**Kick-off memo: wall clock with moving gears**

Our home-decor retailers want a large wall clock for living rooms, cafés and offices, with a set of gears that really turn in front of the dial. Most clocks of this look have gears that stand still, and buyers notice. We plan 20,000 a year.

What it must do:

- Measure between 480 and 600 mm across, and weigh no more than 4 kg with its batteries.
- Show at least six turning gears. Someone standing 3 m away must see that they move.
- Run on ordinary AA cells (IEC R6) only, with no mains lead. The gears must run day and night for at least five months on one set.
- Keep time even if the gears are blocked or have run down.
- Be safe to touch. A finger held in the gears must come to no harm.
- Hang on one wall screw with a 4 mm shank and a head up to 8 mm. The hanging point must take 140 N straight down without bending for good.
- Live in dry, heated rooms, at 10 to 35 °C.

Factory cost should stay under 16 euros, batteries excluded. That leaves no room for long machining times, much scrap or specially made clockwork.

We are a mid-sized clock and home-accessories firm. We have woodworking, presses, sheet-metal forming, welding, paint and powder lines, and an assembly hall. Our regular suppliers cover glass, printing, turned parts, die casting, plastic moulding, laser cutting, wire goods, fasteners, electrical parts and stock clock parts.

Please come back with a layout, the main sizes, a process for each part and a frank check against this list.

The designer's answer:

**What the brief comes down to**

Five months is about 3,650 hours. An AA cell holds about 2,200 mAh, so the gears may draw no more than 2,200 / 3,650 = 0.6 mA. That limits the drive more than anything else. At 4 kg the clock weighs 39 N, and the 140 N on the hanging point is three and a half times that.

**Two drives, not one**

The cheapest layout takes the gears off the clock movement. Its minute shaft turns once an hour, so gears near that speed would look still. A blocked gear would also stop the clock. I therefore use two separate drives, each with its own cells.

A small brushed gear motor would turn the gears faster, but at an assumed 20 mA a set of cells lasts 110 hours. A quartz-type stepper movement at 3 V and 0.5 mA lasts 2,200 / 0.5 = 4,400 hours. It turns at 1 rpm and gives 1.2 N mm, so the train must be light and run freely.

**Eight gears in an open chain**

The drive gear turns a large gear on one side and a chain of six on the other. There are seven meshes and no closed loop, so nothing can lock. The gears have 48, 34 and 20 teeth of module 1.5 and turn at 0.7, 1 and 1.7 rpm.

The seven idlers weigh about 44 g and run on 4 mm journals. At a friction of 0.35 they need 0.044 × 9.81 × 0.35 × 2 = 0.3 N mm, or about 0.4 with the meshes. The drive has three times that. At its full torque the teeth push with 1.2 / 25.5 = 0.05 N, so a finger just stalls them and no slip clutch is needed.

Gears blanked from 1 mm steel would turn too, but their raised stars, bosses and studs would be extra parts to fix. Moulded ABS, painted gold, has them in one shot, and the cost aim settles it. Moulding asks for even walls and draft. The teeth get theirs from a profile shift that falls from 0.8 at the back to 0.72 at the front. The centres are spread to leave 0.33 to 0.45 mm of backlash at the back of the teeth.

**A dial that is also the gear plate**

The axles, both drives and the battery box all sit on one board, so one routing set-up fixes every gear centre. MDF suits dry rooms and is cheap to rout. At 9 mm thick and 517 mm across it weighs about 1.4 kg. A 12 mm board adds 0.47 kg, which takes the clock just over 4 kg. A 600 mm clock has the same trouble: its larger dial and rim alone add about 0.5 kg. I settle on 533 mm.

The axles are cold-headed brass, knurled and pressed into 2.9 mm holes. A shoulder stops each one on a steel washer, which leaves its gear 0.4 mm of end float.

The gear drive's bush is 9 mm long, while board and rubber washer take 10 mm. A well 4 mm deep in the dial's face therefore sinks its nut.

**A frame that holds the dial without screws through it**

The rim is 1 mm DC01 steel. Drawn from a round blank, it would need a disc about 630 mm across, or 2.5 kg of sheet for a rim of 1 kg. Instead, strip is formed to an angle, rolled into a hoop and butt welded. A restrike then makes it round, turns the lip and pierces the holes.

Twelve flat steel spokes run from the rim's lip to an inner ring of 283 mm outside diameter, which frames the gears. The dial lies against the backs of the spokes. Six M5 pillars behind the flange fit notches in its edge and centre it, and a galvanised steel clip on each pillar closes it in from behind. The works can be built on the bench and fitted whole. Spokes, clips and hanger are blanked, the hanger is then bent, and the ring is rolled from bar and butt welded.

The hanger, 1.5 mm steel, is welded under the top of the rim, so the board does not carry the clock. It stands 1 mm behind the rim's edge.

**Getting the hands over the gears**

The tallest axle heads stand 11.4 mm above the dial. I use a stock high-torque movement with a 23 mm bush, made for thicker dials. It puts the back of the hour hand at 15.2 mm, 3.8 mm above the heads, and the minute hand at 19 mm.

Both hands are blanked from 0.5 mm aluminium. The minute hand reaches 187 mm from the pivot, and its blade pulls with 1.24 N mm against the movement's rating of 1.5. That is too close, so a blanked 2.2 g steel disc behind the tail balances it: 0.0213 N × 58.5 mm = 1.25 N mm. The disc passes 2.5 mm in front of the hour hand.

The hour hand's 0.35 N mm is only 0.03 at the minute shaft after the 12:1 reduction, so it needs no weight. It grips its plastic tube with four sprung jaws. A closed collar would need a much closer fit on that tube.

**Bought parts**

Both movements, their nuts, the cap nuts, the two-cell battery box with its switch, the pillars, screws and washers are stock items. The gear drive's figures are what I will buy it to, and samples must confirm them.

**Order of assembly**

1. Weld the rim, spokes, ring and hanger in a jig, then powder coat the frame.
2. Fix the pillars with the rim screws.
3. On the dial, lay the washers and idlers in mesh and press in the axles.
4. Fit both movements with their nuts, then the drive gear and its nut.
5. Stick on the battery box and wire it to the drive.
6. Tilt the dial under the hanger, lower it between the pillars and screw on the clips. The hanger covers the top one, which needs an L-key.
7. Fit the cells, the lid, the hour hand, the minute hand and the cap nut.
8. Run each clock for a day.

**Check against the brief**

- 480 to 600 mm across: met, 533 mm.
- 4 kg at most: met, 3.56 kg.
- Six turning gears: met, eight.
- Motion seen from 3 m: to be tested. The teeth move at only about 2.7 mm/s, the price of the battery life. If viewers miss it, the drive must turn faster within 0.6 mA.
- AA cells only: met, one for the time and two for the gears.
- Five months: to be tested. The sum gives 4,400 hours, six months.
- Time kept with the gears blocked or run down: met, as the drives and cells are separate.
- Safe to touch: met, 0.05 N at the teeth.
- One 4 mm screw with an 8 mm head: met, with a 4.5 mm slot and a 10 mm entry.
- 140 N on the hanging point: to be tested. I estimate that the hanger yields from about 150 N, which is little more than four times the clock's weight. Before the test it must be worked out for the softest DC01 allowed, and the hanger made thicker if that falls short.
- Dry rooms at 10 to 35 °C: to be tested, above all the hour hand's grip in the cold.
- 16 euros: not costed. Parts, tooling and assembly time must be priced at 20,000 a year before release.

Weak spots, all accepted but the hour hand's grip:

- The clock stands 73.5 mm off the wall. The rim is 54 mm deep, though the parts inside need only about 37.
- Draft opens the backlash to about 0.6 mm at the front of the teeth.
- With both parts at the loose end of their tolerance, an hour hand may lack grip. This stays open: the collar's 4.9 mm mouth must be made smaller, or the tolerances closer. The day's run is there to find any that still slip.
- The rim's rear edge is brushed and coated, not hemmed.

design.py (build123d, millimetres) builds the pieces and their assembly, and ends with product, the parts list, where each made piece names the folder of its shop programs. Its other words: bodies: what moves as one, the first standing still; joins: how the copies of a body hold; joints: a tree, each at 0 in the pose drawn; holds_by: the pair that keeps a setting, or hand, or load; couples: gears, screws, belts and cables; cables: drawn only; order: each copy with the way it comes from, and how far; show: about six seconds of the product at work; stands: false if it is held, hung or bolted down; mounted: what a wall, door or bench holds; comes_out: pulls right out; carries: the load of its use; yearly: how many are made in a year; spec: the ratings, loads, sizes and flows of such a product; turn: leaves its place by turning.

FILE: design.py
"""Wall clock with a train of eight show gears. In every piece z points toward the viewer."""
from math import acos, cos, degrees, pi, radians, sin, sqrt, tan

from build123d import *


# Frame
RIM_R, RIM_DEPTH, RIM_T, RIM_BEND = 266.5, 54, 1, 2
LIP_R, LIP_DEPTH = 245, 5
RING_R, RING_W, RING_H, RING_EDGE = 136.5, 10, 6, 2.5
HOURS = 12
SPOKE_W, SPOKE_T = 10, 2
SPOKE_FROM, SPOKE_TO = 134, 254  # laps behind the ring and the rim's lip
SCREWS, SCREW_R, M5_HOLE = 6, 258.5, 5.5
HANGER_W, HANGER_L, HANGER_FOOT, HANGER_T, HANGER_BEND = 30, 35, 24, 1.5, 1.5
HANGER_PROUD = 1  # keeps the rim's edge off the wall while the clock is slid onto its screw
KEY_EYE, KEY_SLOT, KEY_EYE_Y, KEY_TOP_Y = 10, 4.5, -23, -12  # keyhole for a 4 mm wall screw

# Dial: notches in its edge key it to the pillars, and clips hold it against the spokes
DIAL_R, DIAL_T = SCREW_R, 9
MARK_R, MARK_D, MARK_DEPTH = 147, 10, 1
BUSH_HOLE, AXLE_HOLE, NOTCH_D = 8.5, 2.9, MARK_D
DRIVE_HOLE, NUT_WELL_D, NUT_WELL_DEPTH = 8.1, 18, 4  # the hole centres the gear drive, the well sinks its nut
DIAL_CLIP_L, DIAL_CLIP_W, DIAL_CLIP_T, DIAL_CLIP_CORNER = 28, 18, 1.2, 2
DIAL_CLIP_HEEL = 6.5  # from its hole to the end that the rim's wall keeps from turning

# Gears: heights count from the back of the web
MODULE, PRESSURE, SHIFT = 1.5, 20, 0.8
SPREAD = 2.5  # added to each centre distance for the shift and 0.33 to 0.45 of backlash
LARGE, MEDIUM, SMALL = 48, 34, 20
FACE_W, WEB, DRAFT, FRONT_SHIFT = 4, 2.4, 1, 0.72  # less shift at the front gives the teeth their draft
HUB_D, HUB_L, HUB_FILLET, BORE, FLOAT = 8, 2, 0.8, 4.2, 0.4
LARGE_RIM, LARGE_WINDOW, LARGE_ARMS, ARM_W, LARGE_CORNER = 32, (19, 29.5), 6, 4.5, 2.5
STAR_R, STAR_H, SCALLOP_AT, SCALLOP_R = 18.5, 3, 23, 10
STUD_AT, ARM_STUD_AT, STUD_D = 15.5, 27.5, 3.5
PINION_TEETH, PINION_MODULE, PINION_SHIFT = 18, 0.9, 0.5
MEDIUM_RIM, MEDIUM_WINDOW, MEDIUM_SPAN, MEDIUM_CORNER = 23, (14.5, 21.5), 52, 1.5
EYES, EYE_AT, EYE_D = 4, 18, 8
DISC_R, DISC_H, BOSS_D = 13, 2.9, 8.5
PAD, PAD_SPAN, PAD_H, PAD_CORNER, PIP_ANGLE, PIP_D = (8.5, 11.7), 66, 3.4, 0.8, 23, 1.8
SMALL_RIM, SMALL_EYE_AT, SMALL_EYE_D, SMALL_BOSS_D = 13, 9.2, 5.3, 6.5
HIGH_SEAT, LOW_SEAT = 5, 3.8  # the faces under the axles' heads
HEAD_D, HIGH_HEAD, LOW_HEAD, HEAD_EDGE = 5.5, 3.5, 1.5, 0.8
JOURNAL, SHANK_D, SHANK_L, SHANK_TIP = 4, 3, 9, 0.4
KNURL_L = 7.5  # the knurled shank is pressed into the dial, up to its shoulder
DRIVE_AT, DRIVE_POSE = (-70.5, -33), 41
TRAIN = {  # gear: teeth, the gear that turns it, its bearing from that gear, the angle of its pattern
    "upper left": (LARGE, "drive", 88, 164),
    "middle": (MEDIUM, "drive", 0, 13),
    "bottom": (MEDIUM, "middle", -64.5, -5),
    "lower right": (LARGE, "bottom", 30, 287),
    "right": (MEDIUM, "lower right", 99, 58),
    "small": (SMALL, "right", 103.5, 20),
    "top": (MEDIUM, "small", 177, 0),
}

# Hands: each run of (half width, distance from the pivot) is one curve of the outline
HAND_T, TAIL_AT, TAIL_R, TAIL_ANGLE = 0.5, -58.5, 11.3, 60
TAIL = [[(3.6, -45), (4, -41), (4.8, -38.5)], [(2.4, -33.5), (1.3, -26), (1.2, -13.5)]]
HOUR_BLADE = [[(7.5, -8), (10.5, 0), (8.5, 8), (4.5, 17), (1.9, 31), (3, 42), (5.2, 49.5)], [(3.3, 52), (3.6, 55.5)],
              [(9, 59.5), (13, 66), (10.5, 73), (5.5, 82), (2, 93), (0.9, 116)]]
MINUTE_BLADE = [[(7.5, -8), (10.5, 1), (8.5, 11), (4.8, 26), (2, 53), (3.3, 76), (6.7, 94.5)], [(3.6, 97.5), (4.4, 102)],
                [(8.5, 106), (10.5, 112), (8.5, 119), (4.8, 130), (2, 148), (0.9, 186)]]
HOUR_POSE, MINUTE_POSE = 61.5, -58.5
COLLAR_BORE, COLLAR_L = 4.9, 1.2  # the hour hand's slit collar, at its mouth 0.1 under the plastic hour tube
JAWS, JAW_W, JAW_LEAN, JAW_BEND = 4, 2.4, 5, 0.5  # its jaws lean inward and grip with their tips
SLIT_W, SLIT_END, SLIT_CORNER = 0.8, 6.5, 0.3  # the slits run on into the hub, so each jaw springs on a tongue
SEAT_PLAY = 0.1  # of the minute hand and the driving gear on their flats
WEIGHT_D, WEIGHT_T = 21, 0.8  # 2.2 g behind the minute hand's tail balance the 1.24 N mm of its blade
CAP_D, CAP_H, CAP_EDGE = 5.5, 6, 2

# Quartz movement with the stock 32 mm I-shaft for dials to 20 mm; lengths count from the case's front
MOVEMENT_W, MOVEMENT_DEEP, BUSH_M, BUSH_PITCH, BUSH_L = 56, 16, 8, 0.75, 23
HOUR_PIPE, HOUR_SEAT, HOUR_SHOULDER, HOUR_END = 5.6, 5, 24, 27
HOUR_LEAD, HOUR_TIP = 0.6, 4.8  # the tube's tapered end spreads the collar
MINUTE_SEAT, MINUTE_FLATS, MINUTE_SHOULDER, MINUTE_END = 3.5, 2.8, 29, 32
TIP_M, TIP_PITCH, SHAFT_ROOT, SHAFT_PLAY = 2.5, 0.45, 8, 0.2
RUBBER_D, RUBBER_T, BAY_Y, BAY_Z = 20, 1, -19, -8.5
MOVEMENT_TORQUE, HOUR_TORQUE = 1.5, 0.35  # N mm: the minute shaft's rating, and the hour hand's weight
# Gear drive: a second movement, with a brushless stepper that turns one I-shaft at 1 rpm
DRIVE_W, DRIVE_H, DRIVE_BUSH_L, DRIVE_SHAFT, DRIVE_SHOULDER, DRIVE_END = 56, 42, 9, 5, 10.5, 19.5
TAG_X, TAG_Z, TAG_L = 3, -5, 3  # two solder tags in a recess of its lower side
DRIVE_TORQUE, TRAIN_TORQUE = 1.2, 0.4  # N mm; a finger in the teeth stalls it harmlessly
DRIVE_MILLIAMPS, CELL_MILLIAMP_HOURS = 0.5, 2200  # six months on a pair of cells
# Battery box for two AA cells
BOX_AT, BOX_L, BOX_W, BOX_H, BOX_WALL, TAPE_T = (-10, -125), 67, 35, 18.5, 1.6, 1
BOX_BAY_X, BOX_CELL_Y, LID_L, SWITCH_X, SWITCH_TRAVEL = -5.3, 7.4, 55, 27.5, 3
LEAD_D, LEAD_YS, LEAD_Z = 1.4, (12.5, 10.5), 4
CLIP_Y, CLIP_PAD, CLIP_W, CLIP_T = -85, (15, 10), 5, 1  # the leads' strain relief
# AA cell (IEC R6) in its bay, between a stud and a leaf spring
CELL_D, CELL_L, BAY_D, STUD_L, LEAF_ROOM, LEAF_T, LEAF_PRESS = 14.3, 50.3, 14.8, 0.5, 2.5, 0.3, 0.3
BAY_L = LEAF_ROOM + CELL_L + STUD_L
# Fixings
PILLAR_L, PILLAR_FLATS, SCREW_M, SCREW_PITCH, SCREW_L = 15, 8, 5, 0.8, 8
WASHER = {3: (3.2, 7, 0.5), 8: (8.3, 14, 0.5)}
BUSH_NUT_FLATS, BUSH_NUT_T = 11, 2
BUTTON = 9.5, 2.75, 3  # head, height and key of an M5 button head screw

# Levels, from the dial's face
FLANGE_Z = SPOKE_T + LIP_DEPTH
PILLAR_Z = FLANGE_Z - RIM_T - PILLAR_L
GEAR_Z = WASHER[3][2] + FLOAT / 2 + HUB_L
MOVEMENT_Z, BOX_Z = -DIAL_T - RUBBER_T, -DIAL_T - TAPE_T
HOUR_Z, MINUTE_Z = MOVEMENT_Z + HOUR_SHOULDER + COLLAR_L, MOVEMENT_Z + MINUTE_SHOULDER
DRIVE_GEAR_Z = MOVEMENT_Z + DRIVE_SHOULDER + HUB_L

# A jaw of the collar: the radii of its middle line at the tip and at the knee
JAW_TIP = (COLLAR_BORE + HAND_T) / 2
JAW_KNEE = JAW_TIP + (COLLAR_L + HAND_T / 2) * tan(radians(JAW_LEAN))
JAW_ANGLES = [360 / JAWS * (k + 0.5) for k in range(JAWS)]

# Axles: journal and head lengths
LONG_AXLE = HUB_L + HIGH_SEAT + FLOAT, HIGH_HEAD
SHORT_AXLE = HUB_L + LOW_SEAT + FLOAT, LOW_HEAD

UP, DOWN = [(Align.CENTER, Align.CENTER, end) for end in (Align.MIN, Align.MAX)]


def polar(r, angle):
    return r * cos(radians(angle)), r * sin(radians(angle))


def lay_train():
    """Each gear's teeth, centre and angle, with its teeth in the gaps of the gear before."""
    gears = {"drive": (MEDIUM, DRIVE_AT, DRIVE_POSE)}
    for name, (teeth, driver, bearing, pose) in TRAIN.items():
        mate, (x, y), turned = gears[driver]
        dx, dy = polar(MODULE * (teeth + mate) / 2 + SPREAD, bearing)
        out_of_step = ((bearing - turned) * mate + (bearing + 180 - pose) * teeth) % 360 - 180
        gears[name] = teeth, (x + dx, y + dy), pose + out_of_step / teeth
    return gears


GEARS = lay_train()
AXLES = [GEARS[name][1] for name in TRAIN]
SCREW_ANGLES = [90 + 360 / SCREWS * k for k in range(SCREWS)]
SCREW_SPOTS = [polar(SCREW_R, angle) for angle in SCREW_ANGLES]
MARK_SPOTS = [polar(MARK_R, 360 / HOURS * k) for k in range(HOURS)]


def make_rim():
    """Wall, flange, and a lip on whose edge the spokes lie."""
    wall, lip = RIM_R - RIM_T, LIP_R + RIM_T
    with BuildPart() as rim:
        with BuildSketch(Plane.XZ):
            with BuildLine():
                FilletPolyline((LIP_R, -LIP_DEPTH), (LIP_R, 0), (RIM_R, 0), (RIM_R, -RIM_DEPTH), radius=RIM_BEND + RIM_T)
                FilletPolyline((lip, -LIP_DEPTH), (lip, -RIM_T), (wall, -RIM_T), (wall, -RIM_DEPTH), radius=RIM_BEND)
                Line((LIP_R, -LIP_DEPTH), (lip, -LIP_DEPTH))
                Line((wall, -RIM_DEPTH), (RIM_R, -RIM_DEPTH))
            make_face()
        revolve(axis=Axis.Z)
        with Locations(*SCREW_SPOTS):
            Hole(M5_HOLE / 2)
    return rim.part


def make_inner_ring():
    with BuildPart() as ring:
        with BuildSketch(Plane.XZ), Locations((RING_R, RING_H / 2)):
            RectangleRounded(RING_W, RING_H, RING_EDGE)
        revolve(axis=Axis.Z)
    return ring.part


def make_spoke():
    with BuildPart() as spoke:
        Box(SPOKE_TO - SPOKE_FROM, SPOKE_W, SPOKE_T, align=(Align.MIN, Align.CENTER, Align.MIN))
    return spoke.part


def make_dial():
    with BuildPart() as dial:
        Cylinder(DIAL_R, DIAL_T, align=DOWN)
        for spots, d in (([(0, 0)], BUSH_HOLE), (AXLES, AXLE_HOLE), (SCREW_SPOTS, NOTCH_D)):
            with Locations(*spots):
                Hole(d / 2)
        with Locations(DRIVE_AT):
            CounterBoreHole(DRIVE_HOLE / 2, NUT_WELL_D / 2, NUT_WELL_DEPTH)
        with Locations(*MARK_SPOTS):
            Hole(MARK_D / 2, MARK_DEPTH)
    return dial.part


def dial_clip_outline():
    with BuildSketch(mode=Mode.PRIVATE) as outline, Locations((DIAL_CLIP_HEEL - DIAL_CLIP_L / 2, 0)):
        RectangleRounded(DIAL_CLIP_L, DIAL_CLIP_W, DIAL_CLIP_CORNER)
    return outline.sketch


def make_dial_clip():
    with BuildPart() as clip:
        extrude(dial_clip_outline(), DIAL_CLIP_T)
        Hole(M5_HOLE / 2)
    return clip.part


def make_hanger():
    """An angle: its foot lies under the top of the rim, and its leg, with the keyhole, on the wall at z = 0."""
    middle = HANGER_T / 2
    with BuildPart() as hanger:
        with BuildSketch(Plane.YZ):
            with BuildLine():
                FilletPolyline((-HANGER_L, middle), (-middle, middle), (-middle, HANGER_FOOT), radius=HANGER_BEND + middle)
            trace(line_width=HANGER_T)
        extrude(amount=HANGER_W / 2, both=True)
        with BuildSketch():
            SlotCenterPoint((0, (KEY_EYE_Y + KEY_TOP_Y) / 2), (0, KEY_TOP_Y), KEY_SLOT)
            with Locations((0, KEY_EYE_Y)):
                Circle(KEY_EYE / 2)
        extrude(amount=HANGER_T, mode=Mode.SUBTRACT)
    return hanger.part


def toothed(teeth, module=MODULE, shift=SHIFT):
    """The outline of an involute gear with rounded roots, one tooth on +x."""
    pitch, alpha = module * teeth / 2, radians(PRESSURE)
    tip, root = pitch + module * (1 + shift), pitch - module * (1.25 - shift)
    flank = []
    for k in range(5):
        r = root + module / 4 + (tip - root - module / 4) * k / 4
        roll = acos(pitch * cos(alpha) / r)
        flank.append((r, degrees((pi / 2 + 2 * shift * tan(alpha)) / teeth + tan(alpha) - alpha - tan(roll) + roll)))
    with BuildSketch(mode=Mode.PRIVATE) as outline:
        with BuildLine():
            for k in range(teeth):
                angle, step = 360 / teeth * k, 360 / teeth
                rising, falling = [[polar(r, angle + side * half) for r, half in flank] for side in (-1, 1)]
                Spline(*rising)
                ThreePointArc(rising[-1], polar(tip, angle), falling[-1])
                Spline(*falling)
                ThreePointArc(falling[0], polar(root, angle + step / 2), polar(flank[0][0], angle + step - flank[0][1]))
        make_face()
    return outline.sketch


def sector(radii, span, corner):
    """A piece of a ring about +x, with round corners."""
    with BuildSketch(mode=Mode.PRIVATE) as piece:
        Circle(radii[1])
        Circle(radii[0], mode=Mode.SUBTRACT)
        Polygon((0, 0), polar(2 * radii[1], -span / 2), polar(2 * radii[1], span / 2), align=None, mode=Mode.INTERSECT)
        fillet(piece.vertices(), corner)
    return piece.sketch


def dome(d):
    """A low rivet head that stands on z = 0."""
    with BuildPart(mode=Mode.PRIVATE) as head:
        with BuildSketch(Plane.XZ):
            with BuildLine():
                Polyline((d / 2, 0), (0, 0), (0, d / 4))
                TangentArc((0, d / 4), (d / 2, 0), tangent=(1, 0))
            make_face()
        revolve(axis=Axis.Z)
    return head.part


def gear_blank(teeth, rim):
    """The toothed rim, the sunk web and the hub behind it."""
    with BuildPart(mode=Mode.PRIVATE) as blank:
        loft([toothed(teeth), Pos(Z=FACE_W) * toothed(teeth, shift=FRONT_SHIFT)], ruled=True)
        with BuildSketch(Plane.XY.offset(FACE_W)):
            Circle(rim)
        extrude(amount=WEB - FACE_W, taper=DRAFT, mode=Mode.SUBTRACT)
        with BuildSketch():
            Circle(HUB_D / 2)
        extrude(amount=-HUB_L, taper=DRAFT)
        fillet(blank.edges().filter_by_position(Axis.Z, 0, 0).sort_by(SortBy.LENGTH)[-1], HUB_FILLET)
    return blank.part


def make_large_gear():
    between = 180 / LARGE_ARMS
    with BuildPart() as gear:
        add(gear_blank(LARGE, LARGE_RIM))
        with BuildSketch(Plane.XY.offset(WEB)) as windows:
            Circle(LARGE_WINDOW[1])
            Circle(LARGE_WINDOW[0], mode=Mode.SUBTRACT)
            with PolarLocations(sum(LARGE_WINDOW) / 2, LARGE_ARMS):
                Rectangle(LARGE_WINDOW[0], ARM_W, mode=Mode.SUBTRACT)
            fillet(windows.vertices(), LARGE_CORNER)
        extrude(amount=-WEB, taper=DRAFT, mode=Mode.SUBTRACT)
        with BuildSketch(Plane.XY.offset(WEB)):  # the star
            Circle(STAR_R)
            with PolarLocations(SCALLOP_AT, LARGE_ARMS, between):
                Circle(SCALLOP_R, mode=Mode.SUBTRACT)
        extrude(amount=STAR_H - WEB, taper=DRAFT)
        with BuildSketch(Plane.XY.offset(STAR_H)):
            add(toothed(PINION_TEETH, PINION_MODULE, PINION_SHIFT))
        extrude(amount=LOW_SEAT - STAR_H)
        with Locations((0, 0, STAR_H)), PolarLocations(STUD_AT, LARGE_ARMS):
            add(dome(STUD_D))
        with Locations((ARM_STUD_AT, 0, WEB)):
            add(dome(STUD_D))
        Hole(BORE / 2)
    return gear.part


def medium_wheel(bore):
    with BuildPart() as gear:
        add(gear_blank(MEDIUM, MEDIUM_RIM))
        with BuildSketch(Plane.XY.offset(WEB)):
            with PolarLocations(0, EYES, 180 / EYES):
                add(sector(MEDIUM_WINDOW, MEDIUM_SPAN, MEDIUM_CORNER))
            with PolarLocations(EYE_AT, EYES):
                Circle(EYE_D / 2)
        extrude(amount=-WEB, taper=DRAFT, mode=Mode.SUBTRACT)
        for radius, foot, top in ((DISC_R, WEB, DISC_H), (BOSS_D / 2, DISC_H, HIGH_SEAT)):
            with BuildSketch(Plane.XY.offset(foot)):
                Circle(radius)
            extrude(amount=top - foot, taper=DRAFT)
        with BuildSketch(Plane.XY.offset(DISC_H)), PolarLocations(0, EYES):
            add(sector(PAD, PAD_SPAN, PAD_CORNER))
        extrude(amount=PAD_H - DISC_H)
        for side in (-1, 1):
            with Locations((0, 0, PAD_H)), PolarLocations(sum(PAD) / 2, EYES, side * PIP_ANGLE):
                add(dome(PIP_D))
        extrude(bore, HIGH_SEAT, both=True, mode=Mode.SUBTRACT)
    return gear.part


def make_medium_gear():
    return medium_wheel(Circle(BORE / 2))


def make_drive_gear():
    return medium_wheel(shaft_seat(SEAT_PLAY))


def make_small_gear():
    with BuildPart() as gear:
        add(gear_blank(SMALL, SMALL_RIM))
        with BuildSketch(Plane.XY.offset(WEB)), PolarLocations(SMALL_EYE_AT, EYES):
            Circle(SMALL_EYE_D / 2)
        extrude(amount=-WEB, taper=DRAFT, mode=Mode.SUBTRACT)
        with BuildSketch(Plane.XY.offset(WEB)):
            Circle(SMALL_BOSS_D / 2)
        extrude(amount=LOW_SEAT - WEB, taper=DRAFT)
        Hole(BORE / 2)
    return gear.part


def axle(journal, head):
    """Head, journal and shank; the shoulder at z = 0 stops on the thrust washer, so the gear isn't pinched."""
    with BuildPart() as pin:
        Cylinder(JOURNAL / 2, journal, align=UP)
        with Locations((0, 0, journal)):
            Cylinder(HEAD_D / 2, head, align=UP)
        Cylinder(SHANK_D / 2, SHANK_L, align=DOWN)
        fillet(pin.edges().sort_by(Axis.Z)[-1], HEAD_EDGE)
        chamfer(pin.edges().sort_by(Axis.Z)[0], SHANK_TIP)
    return pin.part


def make_long_axle():
    return axle(*LONG_AXLE)


def make_short_axle():
    return axle(*SHORT_AXLE)


def hand_outline(blade):
    """A spade hand that points to twelve, with a round counterweight."""
    with BuildSketch(mode=Mode.PRIVATE) as outline:
        with BuildLine():
            edge = CenterArc((0, TAIL_AT), TAIL_R, -90, 90 + TAIL_ANGLE)
            for run in TAIL + blade:
                edge = Spline(edge @ 1, *run)
            width, length = blade[-1][-1]
            RadiusArc(edge @ 1, (0, length + width), -width)
            mirror(about=Plane.YZ)
        make_face()
    return outline.sketch


def collar_window(tips):
    """The opening in the hour hand's hub, into which a flat tongue for each jaw reaches as far as the radius tips."""
    with BuildSketch(mode=Mode.PRIVATE) as window:
        with PolarLocations(0, JAWS, JAW_ANGLES[0]):
            Rectangle(SLIT_END, JAW_W + 2 * SLIT_W, align=(Align.MIN, Align.CENTER))
        fillet(window.vertices().sort_by_distance((0, 0, 0))[:JAWS], SLIT_CORNER)
        with PolarLocations(tips, JAWS, JAW_ANGLES[0]):
            Rectangle(SLIT_END, JAW_W, align=(Align.MIN, Align.CENTER), mode=Mode.SUBTRACT)
        fillet([corner for corner in window.vertices() if corner.center().length > SLIT_END], SLIT_CORNER)
    return window.sketch


def make_hour_hand():
    middle, root = HAND_T / 2, JAW_KNEE + JAW_BEND + HAND_T
    with BuildPart() as hand:
        with BuildSketch():
            add(hand_outline(HOUR_BLADE))
            add(collar_window(root), mode=Mode.SUBTRACT)
        extrude(amount=HAND_T)
        with BuildSketch(*[Plane.XZ.rotated((0, 0, angle)) for angle in JAW_ANGLES]):
            with BuildLine():
                FilletPolyline((root, middle), (JAW_KNEE, middle), (JAW_TIP, -COLLAR_L), radius=JAW_BEND + middle)
            trace(line_width=HAND_T)
        extrude(amount=JAW_W / 2, both=True)
    return hand.part


def shaft_seat(play):
    """The two flats of an I-shaft."""
    with BuildSketch(mode=Mode.PRIVATE) as seat:
        Circle((MINUTE_SEAT + play) / 2)
        Rectangle(MINUTE_FLATS + play, 2 * MINUTE_SEAT, mode=Mode.INTERSECT)
    return seat.sketch


def make_minute_hand():
    with BuildPart() as hand:
        with BuildSketch():
            add(hand_outline(MINUTE_BLADE))
            add(shaft_seat(SEAT_PLAY), mode=Mode.SUBTRACT)
        extrude(amount=HAND_T)
    return hand.part


def make_counterweight():
    with BuildPart() as weight:
        Cylinder(WEIGHT_D / 2, WEIGHT_T, align=UP)
    return weight.part


# Bought parts


def cell_place(x, y, z, way):
    """A cell's minus end in the bay whose middle is at x, y, z; its plus end points along way * x."""
    return Location((x + way * (LEAF_ROOM - BAY_L / 2), y, z), (0, 90 * way, 0))


MOVEMENT_CELL = cell_place(0, BAY_Y, BAY_Z, 1)
BOX_CELLS = [cell_place(BOX_BAY_X, way * BOX_CELL_Y, BOX_WALL + CELL_D / 2, way) for way in (1, -1)]


def make_movement():
    with BuildPart() as body:
        Box(MOVEMENT_W, MOVEMENT_W, MOVEMENT_DEEP - 1, align=DOWN)
        fillet(body.edges().filter_by(Axis.Z), 4)
        with Locations((0, BAY_Y, BAY_Z)):  # the cell snaps into its cradle
            Cylinder(BAY_D / 2, BAY_L, rotation=(0, 90, 0), mode=Mode.SUBTRACT)
            Box(BAY_L, CELL_D - 0.6, MOVEMENT_DEEP, align=DOWN, mode=Mode.SUBTRACT)
        with Locations(MOVEMENT_CELL * Pos(Z=CELL_L)):
            Cylinder(3, STUD_L, align=UP)
        with Locations((12, 9, -MOVEMENT_DEEP)):  # the setting wheel
            Cylinder(8, 2.5, align=UP, mode=Mode.SUBTRACT)
            Cylinder(7.2, 3, align=UP)
            with PolarLocations(7.2, 18):
                Cylinder(0.6, 2.5, align=UP, mode=Mode.SUBTRACT)
        Cylinder(BUSH_M / 2, BUSH_L, align=UP)
        with Locations((0, 0, BUSH_L)):
            CounterBoreHole(MINUTE_SEAT / 2 + 0.05, HOUR_PIPE / 2 + 0.05, BUSH_L + 0.1, BUSH_L + SHAFT_ROOT + 0.1)
    return body.part


def tube(outside, bore, length):
    with BuildPart(mode=Mode.PRIVATE) as ring:
        Cylinder(outside / 2, length, align=UP)
        Hole(bore / 2)
    return ring.part


def make_hour_tube():
    with BuildPart() as pipe:
        Cylinder(HOUR_PIPE / 2, HOUR_SHOULDER, align=UP)
        Cylinder(HOUR_SEAT / 2, HOUR_END - HOUR_LEAD, align=UP)
        with Locations((0, 0, HOUR_END)):
            Cone(HOUR_SEAT / 2, HOUR_TIP / 2, HOUR_LEAD, align=DOWN)
        Hole((MINUTE_SEAT + SHAFT_PLAY) / 2)
    return pipe.part

def i_shaft(d, shoulder, hub, end):
    """A shoulder, two flats a little shorter than the hub that they drive, and a threaded tip."""
    with BuildPart() as shaft:
        with Locations((0, 0, shoulder)):
            Cylinder(d / 2, shoulder + SHAFT_ROOT, align=DOWN)
        with BuildSketch(Plane.XY.offset(shoulder)):
            add(shaft_seat(0))
        extrude(amount=hub - 0.1)
        Cylinder(TIP_M / 2, end, align=UP)
    return shaft.part


def make_minute_shaft():
    return i_shaft(MINUTE_SEAT, MINUTE_SHOULDER, HAND_T, MINUTE_END)


def make_drive_shaft():
    return i_shaft(DRIVE_SHAFT, DRIVE_SHOULDER, HUB_L + HIGH_SEAT, DRIVE_END)


def make_gear_drive():
    with BuildPart() as body:
        Box(DRIVE_W, DRIVE_H, MOVEMENT_DEEP, align=DOWN)
        fillet(body.edges().filter_by(Axis.Z), 4)
        with Locations((0, (TAG_L - DRIVE_H) / 2, TAG_Z)):
            Box(4 * TAG_X, TAG_L, 6, mode=Mode.SUBTRACT)
            with GridLocations(2 * TAG_X, 0, 2, 1):
                Box(1.8, TAG_L, 0.4)
        Cylinder(BUSH_M / 2, DRIVE_BUSH_L, align=UP)
        with Locations((0, 0, DRIVE_BUSH_L)):
            Hole(DRIVE_SHAFT / 2 + 0.03, DRIVE_BUSH_L + SHAFT_ROOT + 0.1)
    return body.part


def cap_nut(height, edge):
    with BuildPart() as cap:
        Cylinder(CAP_D / 2, height, align=UP)
        fillet(cap.edges().sort_by(Axis.Z)[-1], edge)
        Cylinder(TIP_M / 2, height - edge, align=UP, mode=Mode.SUBTRACT)
    return cap.part


def make_cap_nut():
    return cap_nut(CAP_H, CAP_EDGE)


def make_drive_nut():
    return cap_nut(HIGH_HEAD, HEAD_EDGE)


def dovetail(play):
    half = BOX_W / 2 - play
    with BuildPart(mode=Mode.PRIVATE) as tail:
        with BuildSketch(Plane((-BOX_L / 2, 0, BOX_H), x_dir=(0, 1, 0), z_dir=(1, 0, 0))):
            Polygon((half - 1, -1.8), (half - 2, 0), (2 - half, 0), (1 - half, -1.8), align=None)
        extrude(amount=LID_L - play)
    return tail.part


def make_battery_box():
    with BuildPart() as case:
        Box(BOX_L, BOX_W, BOX_H, align=UP)
        fillet(case.edges().filter_by(Axis.Z), 1.5)
        with Locations((BOX_BAY_X, 0, BOX_WALL)):
            Box(BAY_L, BOX_W - 4.4, BOX_H, align=UP, mode=Mode.SUBTRACT)
        with Locations(*[place * Pos(Z=CELL_L) for place in BOX_CELLS]):
            Cylinder(3, STUD_L, align=UP)
        add(dovetail(0), mode=Mode.SUBTRACT)
        with Locations((SWITCH_X, 0, BOX_H - 3)):  # the switch's track
            Box(6.2, 4.8 + SWITCH_TRAVEL, 1.1, align=UP, mode=Mode.SUBTRACT)
            Box(3.6, 4.8 + SWITCH_TRAVEL, 3, align=UP, mode=Mode.SUBTRACT)
    return case.part


def make_battery_lid():
    with BuildPart() as lid:
        add(dovetail(0.1))
        with Locations((10 - BOX_L / 2, 0, BOX_H)), GridLocations(2, 0, 5, 1):
            Box(0.8, 14, 1, mode=Mode.SUBTRACT)
    return lid.part


def make_switch_knob():
    with BuildPart() as knob, Locations((SWITCH_X, -SWITCH_TRAVEL / 2, BOX_H - 3)):
        Box(6, 4.8, 1, align=UP)
        Box(3.4, 4.8, 4.7, align=UP)
    return knob.part


def make_foam_tape():
    with BuildPart() as tape:
        Box(60, 30, TAPE_T, align=DOWN)
    return tape.part


def make_cell():
    with BuildPart() as cell:
        Cylinder(CELL_D / 2, CELL_L - 1.2, align=UP)
        Cylinder(2.55, CELL_L, align=UP)
    return cell.part


def make_contact():
    """The leaf spring that presses on a cell's minus end."""
    with BuildPart() as leaf:
        with BuildSketch(Plane.YZ):
            with BuildLine():
                for z in (0, LEAF_T):
                    Polyline((-6, z - LEAF_ROOM), (-4, z - LEAF_ROOM), (0, z + LEAF_PRESS - LEAF_T), (2, z - 1))
                Line((-6, -LEAF_ROOM), (-6, LEAF_T - LEAF_ROOM))
                Line((2, -1), (2, LEAF_T - 1))
            make_face()
        extrude(amount=2.5, both=True)
    return leaf.part


def make_rubber_washer():
    return tube(RUBBER_D, WASHER[8][0], RUBBER_T)


def make_wire_clip():
    """A pad with a hook that holds the two leads side by side."""
    with BuildPart() as clip:
        Box(*CLIP_PAD, CLIP_T, align=UP)
        Box(2 * (LEAD_D + CLIP_T), CLIP_W, LEAD_D + 2 * CLIP_T, align=UP)
        with Locations((0, 0, CLIP_T)):
            Box(2 * LEAD_D, CLIP_W, LEAD_D, align=UP, mode=Mode.SUBTRACT)
            Box(CLIP_PAD[0], CLIP_W, LEAD_D / 2, align=(Align.MIN, Align.CENTER, Align.MIN), mode=Mode.SUBTRACT)
    return clip.part


def make_pillar():
    with BuildPart() as pillar:
        with BuildSketch():
            RegularPolygon(PILLAR_FLATS / 2, 6, major_radius=False)
        extrude(amount=PILLAR_L)
        Hole(SCREW_M / 2)
    return pillar.part


def make_button_screw():
    (across, high, key), shank = BUTTON, SCREW_M / 2
    with BuildPart() as screw:
        with BuildSketch(Plane.XZ):
            with BuildLine():
                Polyline((0.2 * across, high), (0, high), (0, -SCREW_L), (shank, -SCREW_L), (shank, 0), (across / 2, 0), (across / 2, 0.15 * high))
                RadiusArc((0.2 * across, high), (across / 2, 0.15 * high), across / 2)
            make_face()
        revolve(axis=Axis.Z)
        with BuildSketch(Plane.XY.offset(high)):
            RegularPolygon(key / 2, 6, major_radius=False)
        extrude(amount=-0.6 * high, mode=Mode.SUBTRACT)
    return screw.part


def make_bush_nut():
    with BuildPart() as nut:
        with BuildSketch(Plane.XY.offset(WASHER[8][2])):
            RegularPolygon(BUSH_NUT_FLATS / 2, 6, major_radius=False)
            Circle(BUSH_M / 2, mode=Mode.SUBTRACT)
        extrude(amount=BUSH_NUT_T)
    return nut.part


def make_washer(m):
    bore, outside, thick = WASHER[m]
    return tube(outside, bore, thick)


FACE = Location((0, FLANGE_Z, RIM_R), (90, 0, 0))  # the middle of the dial's face
CENTRE, TO_WALL, TO_ROOM = (0, 0), [0, 1, 0], [0, -1, 0]


def front(spot, z, angle=0):
    return FACE * Location((*spot, z), (0, 0, angle))


def rear(spot, z):
    return FACE * Location((*spot, z), (0, 180, 0))


def gear_place(name):
    return front(GEARS[name][1], GEAR_Z, GEARS[name][2])


def idlers(*teeth):
    return [name for name in TRAIN if GEARS[name][0] in teeth]


def point(place, *offset):
    return list((place * Pos(*offset)).position)


BOX, DRIVE, CLIP = rear(BOX_AT, BOX_Z), front(DRIVE_AT, MOVEMENT_Z), rear((DRIVE_AT[0], CLIP_Y), -DIAL_T)
HANGER = front((0, sqrt((RIM_R - RIM_T) ** 2 - (HANGER_W / 2) ** 2)), FLANGE_Z - RIM_DEPTH - HANGER_PROUD)
BUSH_SEATS = [front(CENTRE, 0), front(DRIVE_AT, -NUT_WELL_DEPTH)]

if __name__ == "__main__":
    spoke, large_gear, medium_gear, screw = make_spoke(), make_large_gear(), make_medium_gear(), make_button_screw()
    long_axle, short_axle, cell, pillar, dial_clip = make_long_axle(), make_short_axle(), make_cell(), make_pillar(), make_dial_clip()
    assembly = Compound(children=[
        front(CENTRE, FLANGE_Z) * make_rim(),  # Rim-1
        *[front(CENTRE, 0, 360 / HOURS * (k + 0.5)) * Pos(SPOKE_FROM, 0) * spoke for k in range(HOURS)],  # Spoke
        front(CENTRE, SPOKE_T) * make_inner_ring(),  # Inner ring-1
        HANGER * make_hanger(),  # Hanger-1
        front(CENTRE, 0) * make_dial(),  # Dial-1
        *[front(spot, FLANGE_Z) * screw for spot in SCREW_SPOTS],  # Rim screw
        *[front(spot, PILLAR_Z) * pillar for spot in SCREW_SPOTS],  # Pillar
        *[front(CENTRE, PILLAR_Z - DIAL_CLIP_T, angle) * Pos(SCREW_R, 0) * dial_clip for angle in SCREW_ANGLES],  # Dial clip
        *[rear(spot, PILLAR_Z - DIAL_CLIP_T) * screw for spot in SCREW_SPOTS],  # Back screw
        front(DRIVE_AT, DRIVE_GEAR_Z, DRIVE_POSE) * make_drive_gear(),  # Drive gear-1
        *[gear_place(name) * medium_gear for name in idlers(MEDIUM)],  # Medium gear
        *[gear_place(name) * large_gear for name in idlers(LARGE)],  # Large gear
        gear_place("small") * make_small_gear(),  # Small gear-1
        *[front(GEARS[name][1], WASHER[3][2]) * long_axle for name in idlers(MEDIUM)],  # Long axle
        *[front(GEARS[name][1], WASHER[3][2]) * short_axle for name in idlers(LARGE, SMALL)],  # Short axle
        *[front(spot, 0) * make_washer(3) for spot in AXLES],  # Thrust washer
        DRIVE * make_gear_drive(),  # Gear drive-1
        front(DRIVE_AT, MOVEMENT_Z, DRIVE_POSE) * make_drive_shaft(),  # Drive shaft-1
        front(DRIVE_AT, DRIVE_GEAR_Z + HIGH_SEAT) * make_drive_nut(),  # Drive nut-1
        CLIP * make_wire_clip(),  # Wire clip-1
        BOX * make_foam_tape(),  # Foam tape-1
        BOX * make_battery_box(),  # Battery box-1
        BOX * make_battery_lid(),  # Battery lid-1
        BOX * make_switch_knob(),  # Switch knob-1
        *[BOX * place * make_contact() for place in BOX_CELLS],  # Box contact
        *[BOX * place * cell for place in BOX_CELLS],  # Cell
        front(CENTRE, MOVEMENT_Z) * MOVEMENT_CELL * cell,  # Cell-3
        front(CENTRE, MOVEMENT_Z) * MOVEMENT_CELL * make_contact(),  # Movement contact-1
        front(CENTRE, MOVEMENT_Z) * make_movement(),  # Movement-1
        front(CENTRE, MOVEMENT_Z) * make_hour_tube(),  # Hour tube-1
        front(CENTRE, MOVEMENT_Z, MINUTE_POSE) * make_minute_shaft(),  # Minute shaft-1
        *[front(spot, MOVEMENT_Z) * make_rubber_washer() for spot in (CENTRE, DRIVE_AT)],  # Rubber washer
        *[seat * make_washer(8) for seat in BUSH_SEATS],  # Bush washer
        *[seat * make_bush_nut() for seat in BUSH_SEATS],  # Bush nut
        front(CENTRE, HOUR_Z, HOUR_POSE) * make_hour_hand(),  # Hour hand-1
        front(CENTRE, MINUTE_Z, MINUTE_POSE) * make_minute_hand(),  # Minute hand-1
        front(CENTRE, MINUTE_Z - WEIGHT_T, MINUTE_POSE) * Pos(0, TAIL_AT) * make_counterweight(),  # Counterweight-1
        front(CENTRE, MINUTE_Z + HAND_T) * make_cap_nut(),  # Cap nut-1
    ])


def made(name, material, finish, **more):
    return {name: {"folder": name.lower().replace(" ", "_"), "material": material, "finish": finish, **more}}


def bought(name, sold_as, material, finish, grams, **more):
    return {name: {"bought": sold_as, "material": material, "finish": finish, "grams": grams, **more}}


def thread(male, d, pitch, start, end):
    return {"male": male, "d": d, "pitch": pitch, "from": [0, 0, start], "to": [0, 0, end]}


def copies(name, last, first=1):
    return [f"{name}-{k}" for k in range(first, last + 1)]


def put(way, *names, travel=60):
    return {"put": list(names), "from": way, "travel": travel}


def at_pillars(name):
    """Six copies from behind; the top one is brought up under the hanger."""
    return [{"put": [f"{name}-1"], "path": [[0, SCREW_L + 2, 0], [0, 0, -HANGER_L - 5], [0, RIM_DEPTH, 0]]}, put(TO_WALL, *copies(name, SCREWS, 2))]


def hinge(name, spot, **more):
    return {"name": name, "type": "hinge", "on": "frame", "moves": name, "at": point(FACE, *spot, 0), "axis": TO_WALL, **more}


GOLD, BLACK = "#c9b063 paint", "black paint"
MOVEMENT = f"quartz clock movement 56 x 56 x 16, high torque {MOVEMENT_TORQUE} N mm, 1.5 V, I-shaft {MINUTE_END}, bush {BUSH_L}"
GEAR_DRIVE = f"quartz stepper movement for moving-gear clocks 56 x 42 x 16, silent sweep, 3 V {DRIVE_MILLIAMPS} mA, 1 rpm, {DRIVE_TORQUE} N mm"
HOLDER = "battery box 2 x AA, 3 V, with spring contacts, sliding lid, switch and leads"
CLOCK_NUT = "clock movement nut M8 x 0.75, 11 across flats, 2 thick, washer"
WHEEL = {"drive": "Drive gear-1"} | {
    name: f"{size} gear-{k}" for size, teeth in (("Large", LARGE), ("Medium", MEDIUM), ("Small", SMALL)) for k, name in enumerate(idlers(teeth), 1)}
AXLE_COPIES = copies("Long axle", len(idlers(MEDIUM))) + copies("Short axle", len(idlers(LARGE, SMALL)))
TILT = 12  # the dial is tucked under the hanger at this angle, then lowered between the pillars

product = {
    "name": "Moving-gear wall clock",
    "yearly": 20000,
    "pieces": {
        **made("Rim", "steel DC01", BLACK),  # its butt weld is dressed and its edges are brushed; drawn as an endless ring
        **made("Spoke", "steel DC01", BLACK),
        **made("Inner ring", "mild steel S235", BLACK),  # its ends are butt welded and dressed; drawn as an endless ring
        **made("Dial", "MDF", "#b4b0ac paint"),
        **made("Hanger", "steel DC01", BLACK),
        **made("Dial clip", "galvanised steel DX51D", "zinc steel"),
        **made("Drive gear", "ABS", GOLD),
        **made("Large gear", "ABS", GOLD),
        **made("Medium gear", "ABS", GOLD),
        **made("Small gear", "ABS", GOLD),
        **made("Long axle", "brass C260", "brass"),
        **made("Short axle", "brass C260", "brass"),
        **made("Hour hand", "aluminium 5052-H32", BLACK),
        **made("Minute hand", "aluminium 5052-H32", BLACK),
        **made("Counterweight", "galvanised steel DX51D", "zinc steel"),
        **bought("Movement", MOVEMENT, "abs, with a brass bush", "black plastic", 36, threads=[thread(True, BUSH_M, BUSH_PITCH, 0, BUSH_L)]),
        **bought("Hour tube", MOVEMENT, "acetal (POM)", "black plastic", 0.5),
        **bought("Minute shaft", MOVEMENT, "brass", "brass", 2.4, threads=[thread(True, TIP_M, TIP_PITCH, MINUTE_SHOULDER + HAND_T, MINUTE_END)]),
        **bought("Cap nut", "closed cap nut M2.5 for a clock's I-shaft, 5.5 x 6, brass", "brass", "brass", 1,
                 threads=[thread(False, TIP_M, TIP_PITCH, 0, CAP_H - CAP_EDGE)]),
        **bought("Movement contact", MOVEMENT, "spring steel", "nickel", 0.1, flexible=True),
        **bought("Rubber washer", "rubber washer 20 x 8.3 x 1", "rubber", "black rubber", 0.3),
        **bought("Bush washer", CLOCK_NUT, "brass", "brass", 0.4),
        **bought("Bush nut", CLOCK_NUT, "brass", "brass", 1, threads=[thread(False, BUSH_M, BUSH_PITCH, WASHER[8][2], WASHER[8][2] + BUSH_NUT_T)]),
        **bought("Gear drive", GEAR_DRIVE, "abs, with a brass bush", "black plastic", 30, threads=[thread(True, BUSH_M, BUSH_PITCH, 0, DRIVE_BUSH_L)]),
        **bought("Drive shaft", GEAR_DRIVE, "brass", "brass", 3.5, threads=[thread(True, TIP_M, TIP_PITCH, DRIVE_SHOULDER + HUB_L + HIGH_SEAT, DRIVE_END)]),
        **bought("Drive nut", "closed cap nut M2.5 for a clock's I-shaft, 5.5 x 3.5, brass", "brass", "brass", 0.6,
                 threads=[thread(False, TIP_M, TIP_PITCH, 0, HIGH_HEAD - HEAD_EDGE)]),
        **bought("Battery box", HOLDER, "black plastic", "black plastic", 17.4),
        **bought("Battery lid", HOLDER, "black plastic", "black plastic", 4),
        **bought("Switch knob", HOLDER, "black plastic", "grey plastic", 0.1),
        **bought("Box contact", HOLDER, "spring steel", "nickel", 0.1, flexible=True),
        **bought("Foam tape", "double-sided foam tape 60 x 30 x 1", "foam", "grey foam", 0.2),
        **bought("Wire clip", "self-adhesive wire clip 15 x 10, nylon", "pa6", "natural white nylon", 0.2),
        **bought("Pillar", "hexagon standoff M5 x 15, female-female, 8 across flats, brass", "brass", "brass", 5,
                 threads=[thread(False, SCREW_M, SCREW_PITCH, 0, PILLAR_L)]),
        "Cell": {"bought": "CELL AA"},
        "Rim screw": {"bought": f"ISO7380 M{SCREW_M}x{SCREW_L}", "finish": "blackened steel"},
        "Back screw": {"bought": f"ISO7380 M{SCREW_M}x{SCREW_L}", "finish": "blackened steel"},
        "Thrust washer": {"bought": "ISO7089 M3"},
    },
    "bodies": {
        "frame": ["Rim-1"],
        "minute": ["Minute shaft-1", "Minute hand-1", "Counterweight-1", "Cap nut-1"],
        "hour": ["Hour tube-1", "Hour hand-1"],
        "drive": ["Drive shaft-1", WHEEL["drive"], "Drive nut-1"],
        **{name: [WHEEL[name]] for name in TRAIN},
        "lid": ["Battery lid-1"],
        "switch": ["Switch knob-1"],
    },
    "joins": [
        *[[spoke, other, "weld"] for spoke in copies("Spoke", HOURS) for other in ("Rim-1", "Inner ring-1")],  # TIG tacks from behind
        ["Hanger-1", "Rim-1", "weld"],  # TIG, along both edges of its foot
        *[[axle_copy, "Dial-1", "press"] for axle_copy in AXLE_COPIES],
        ["Hour hand-1", "Hour tube-1", "press"],  # light enough to turn the hand on its tube when it is set
        ["Counterweight-1", "Minute hand-1", "glue"],
        ["Wire clip-1", "Dial-1", "glue"],
        ["Foam tape-1", "Dial-1", "glue"],
        ["Battery box-1", "Foam tape-1", "glue"],
        ["Cell-3", "Movement-1", "snap"],
    ],
    "joints": [
        hinge("minute", CENTRE, holds_by=["Movement-1", "Minute shaft-1"]),
        hinge("hour", CENTRE, holds_by=["Movement-1", "Hour tube-1"]),
        *[hinge(name, spot) for name, (_, spot, _) in GEARS.items()],
        {"name": "lid", "type": "slide", "on": "frame", "moves": "lid", "at": point(BOX, 0, 0, BOX_H), "axis": [1, 0, 0],
         "range": [0, LID_L - 1], "comes_out": True},  # to the end of its rails, where it comes off
        {"name": "switch", "type": "slide", "on": "frame", "moves": "switch", "at": point(BOX, SWITCH_X, 0, BOX_H), "axis": [0, 0, 1],
         "range": [0, SWITCH_TRAVEL], "holds_by": ["Battery box-1", "Switch knob-1"]},
    ],
    "couples": [
        {"follows": "hour", "drive": "minute", "ratio": 1 / HOURS, "between": ["Hour tube-1", "Minute shaft-1"]},  # through the movement's undrawn wheels
        *[{"follows": name, "drive": driver, "ratio": -GEARS[driver][0] / teeth, "between": [WHEEL[name], WHEEL[driver]]}
          for name, (teeth, driver, _, _) in TRAIN.items()],
    ],
    "cables": [  # the box's leads, held by the clip and soldered to the gear drive's tags
        {"d": LEAD_D, "finish": colour, "through": [
            ["frame", point(BOX, BOX_L / 2, y, LEAD_Z), [-1, 0, 0]],
            *[["frame", point(CLIP, -side * LEAD_D / 2, end * CLIP_W, CLIP_T + LEAD_D / 2), [0, 0, 1]] for end in (-1, 1)],
            ["frame", point(DRIVE, side * TAG_X, -DRIVE_H / 2, TAG_Z), [0, 0, 1]]]}
        for colour, y, side in zip(("red plastic", "black plastic"), LEAD_YS, (1, -1))],
    "order": [
        {"put": ["Rim-1"]},
        put(TO_WALL, *copies("Spoke", HOURS)),
        put(TO_ROOM, "Inner ring-1"),
        put(TO_WALL, "Hanger-1"),
        *at_pillars("Pillar"),
        put(TO_ROOM, *copies("Rim screw", SCREWS)),
        {"group": "works", "steps": [
            {"put": ["Dial-1"]},
            put(TO_ROOM, *copies("Thrust washer", len(AXLES))),
            *[put(TO_ROOM, WHEEL[name]) for name in TRAIN],
            put(TO_ROOM, *AXLE_COPIES),
            put(TO_WALL, *copies("Rubber washer", 2)),
            put(TO_WALL, "Movement-1", "Hour tube-1", "Minute shaft-1", "Movement contact-1"),
            put(TO_WALL, "Gear drive-1", "Drive shaft-1"),
            put(TO_ROOM, *copies("Bush washer", 2)),
            put(TO_ROOM, *copies("Bush nut", 2)),
            put(TO_ROOM, WHEEL["drive"]),
            put(TO_ROOM, "Drive nut-1"),
            put(TO_WALL, "Foam tape-1", "Wire clip-1"),
            put(TO_WALL, "Battery box-1", "Switch knob-1", *copies("Box contact", 2))]},
        {"put": ["@works"], "turn": {"at": point(FACE, 0, DIAL_R, -DIAL_T), "axis": [1, 0, 0], "angle": TILT},
         "path": [[0, *polar(HANGER_L, TILT - 90)], [0, 90, 0]]},
        *at_pillars("Dial clip"),
        *at_pillars("Back screw"),
        put(TO_WALL, *copies("Cell", 3)),
        put([1, 0, 0], "Battery lid-1"),
        put(TO_ROOM, "Hour hand-1"),
        {"group": "minute hand", "steps": [{"put": ["Minute hand-1"]}, put(TO_WALL, "Counterweight-1")]},
        put(TO_ROOM, "@minute hand"),
        put(TO_ROOM, "Cap nut-1"),
    ],
    "show": [{"move": {"switch": SWITCH_TRAVEL}, "seconds": 0.3}, {"move": {"drive": 540, "minute": 720}, "seconds": 6, "steady": True}],
    "stands": False,
    "mounted": ["Hanger-1"],
    "carries": [{"on": ["Rim-1"], "newtons": 140}],  # the hanger's proof load, four times the weight; in use it carries only itself
    "spec": {"size": [2 * RIM_R, None, 2 * RIM_R], "grams": 3560,
             "volts": 3,  # the gears' circuit; the movement runs on 1.5 V from its own cell
             "run_hours": CELL_MILLIAMP_HOURS / DRIVE_MILLIAMPS,
             # The train drives nothing: its load is the friction of seven idlers, put at the last
             "work": [{"drive": "drive", "by": "motor", "out": "top", "travel": 360, "newtons": TRAIN_TORQUE, "rated": DRIVE_TORQUE},
                      {"drive": "minute", "by": "motor", "out": "hour", "travel": 360 / HOURS, "newtons": HOUR_TORQUE, "rated": MOVEMENT_TORQUE}]},
}
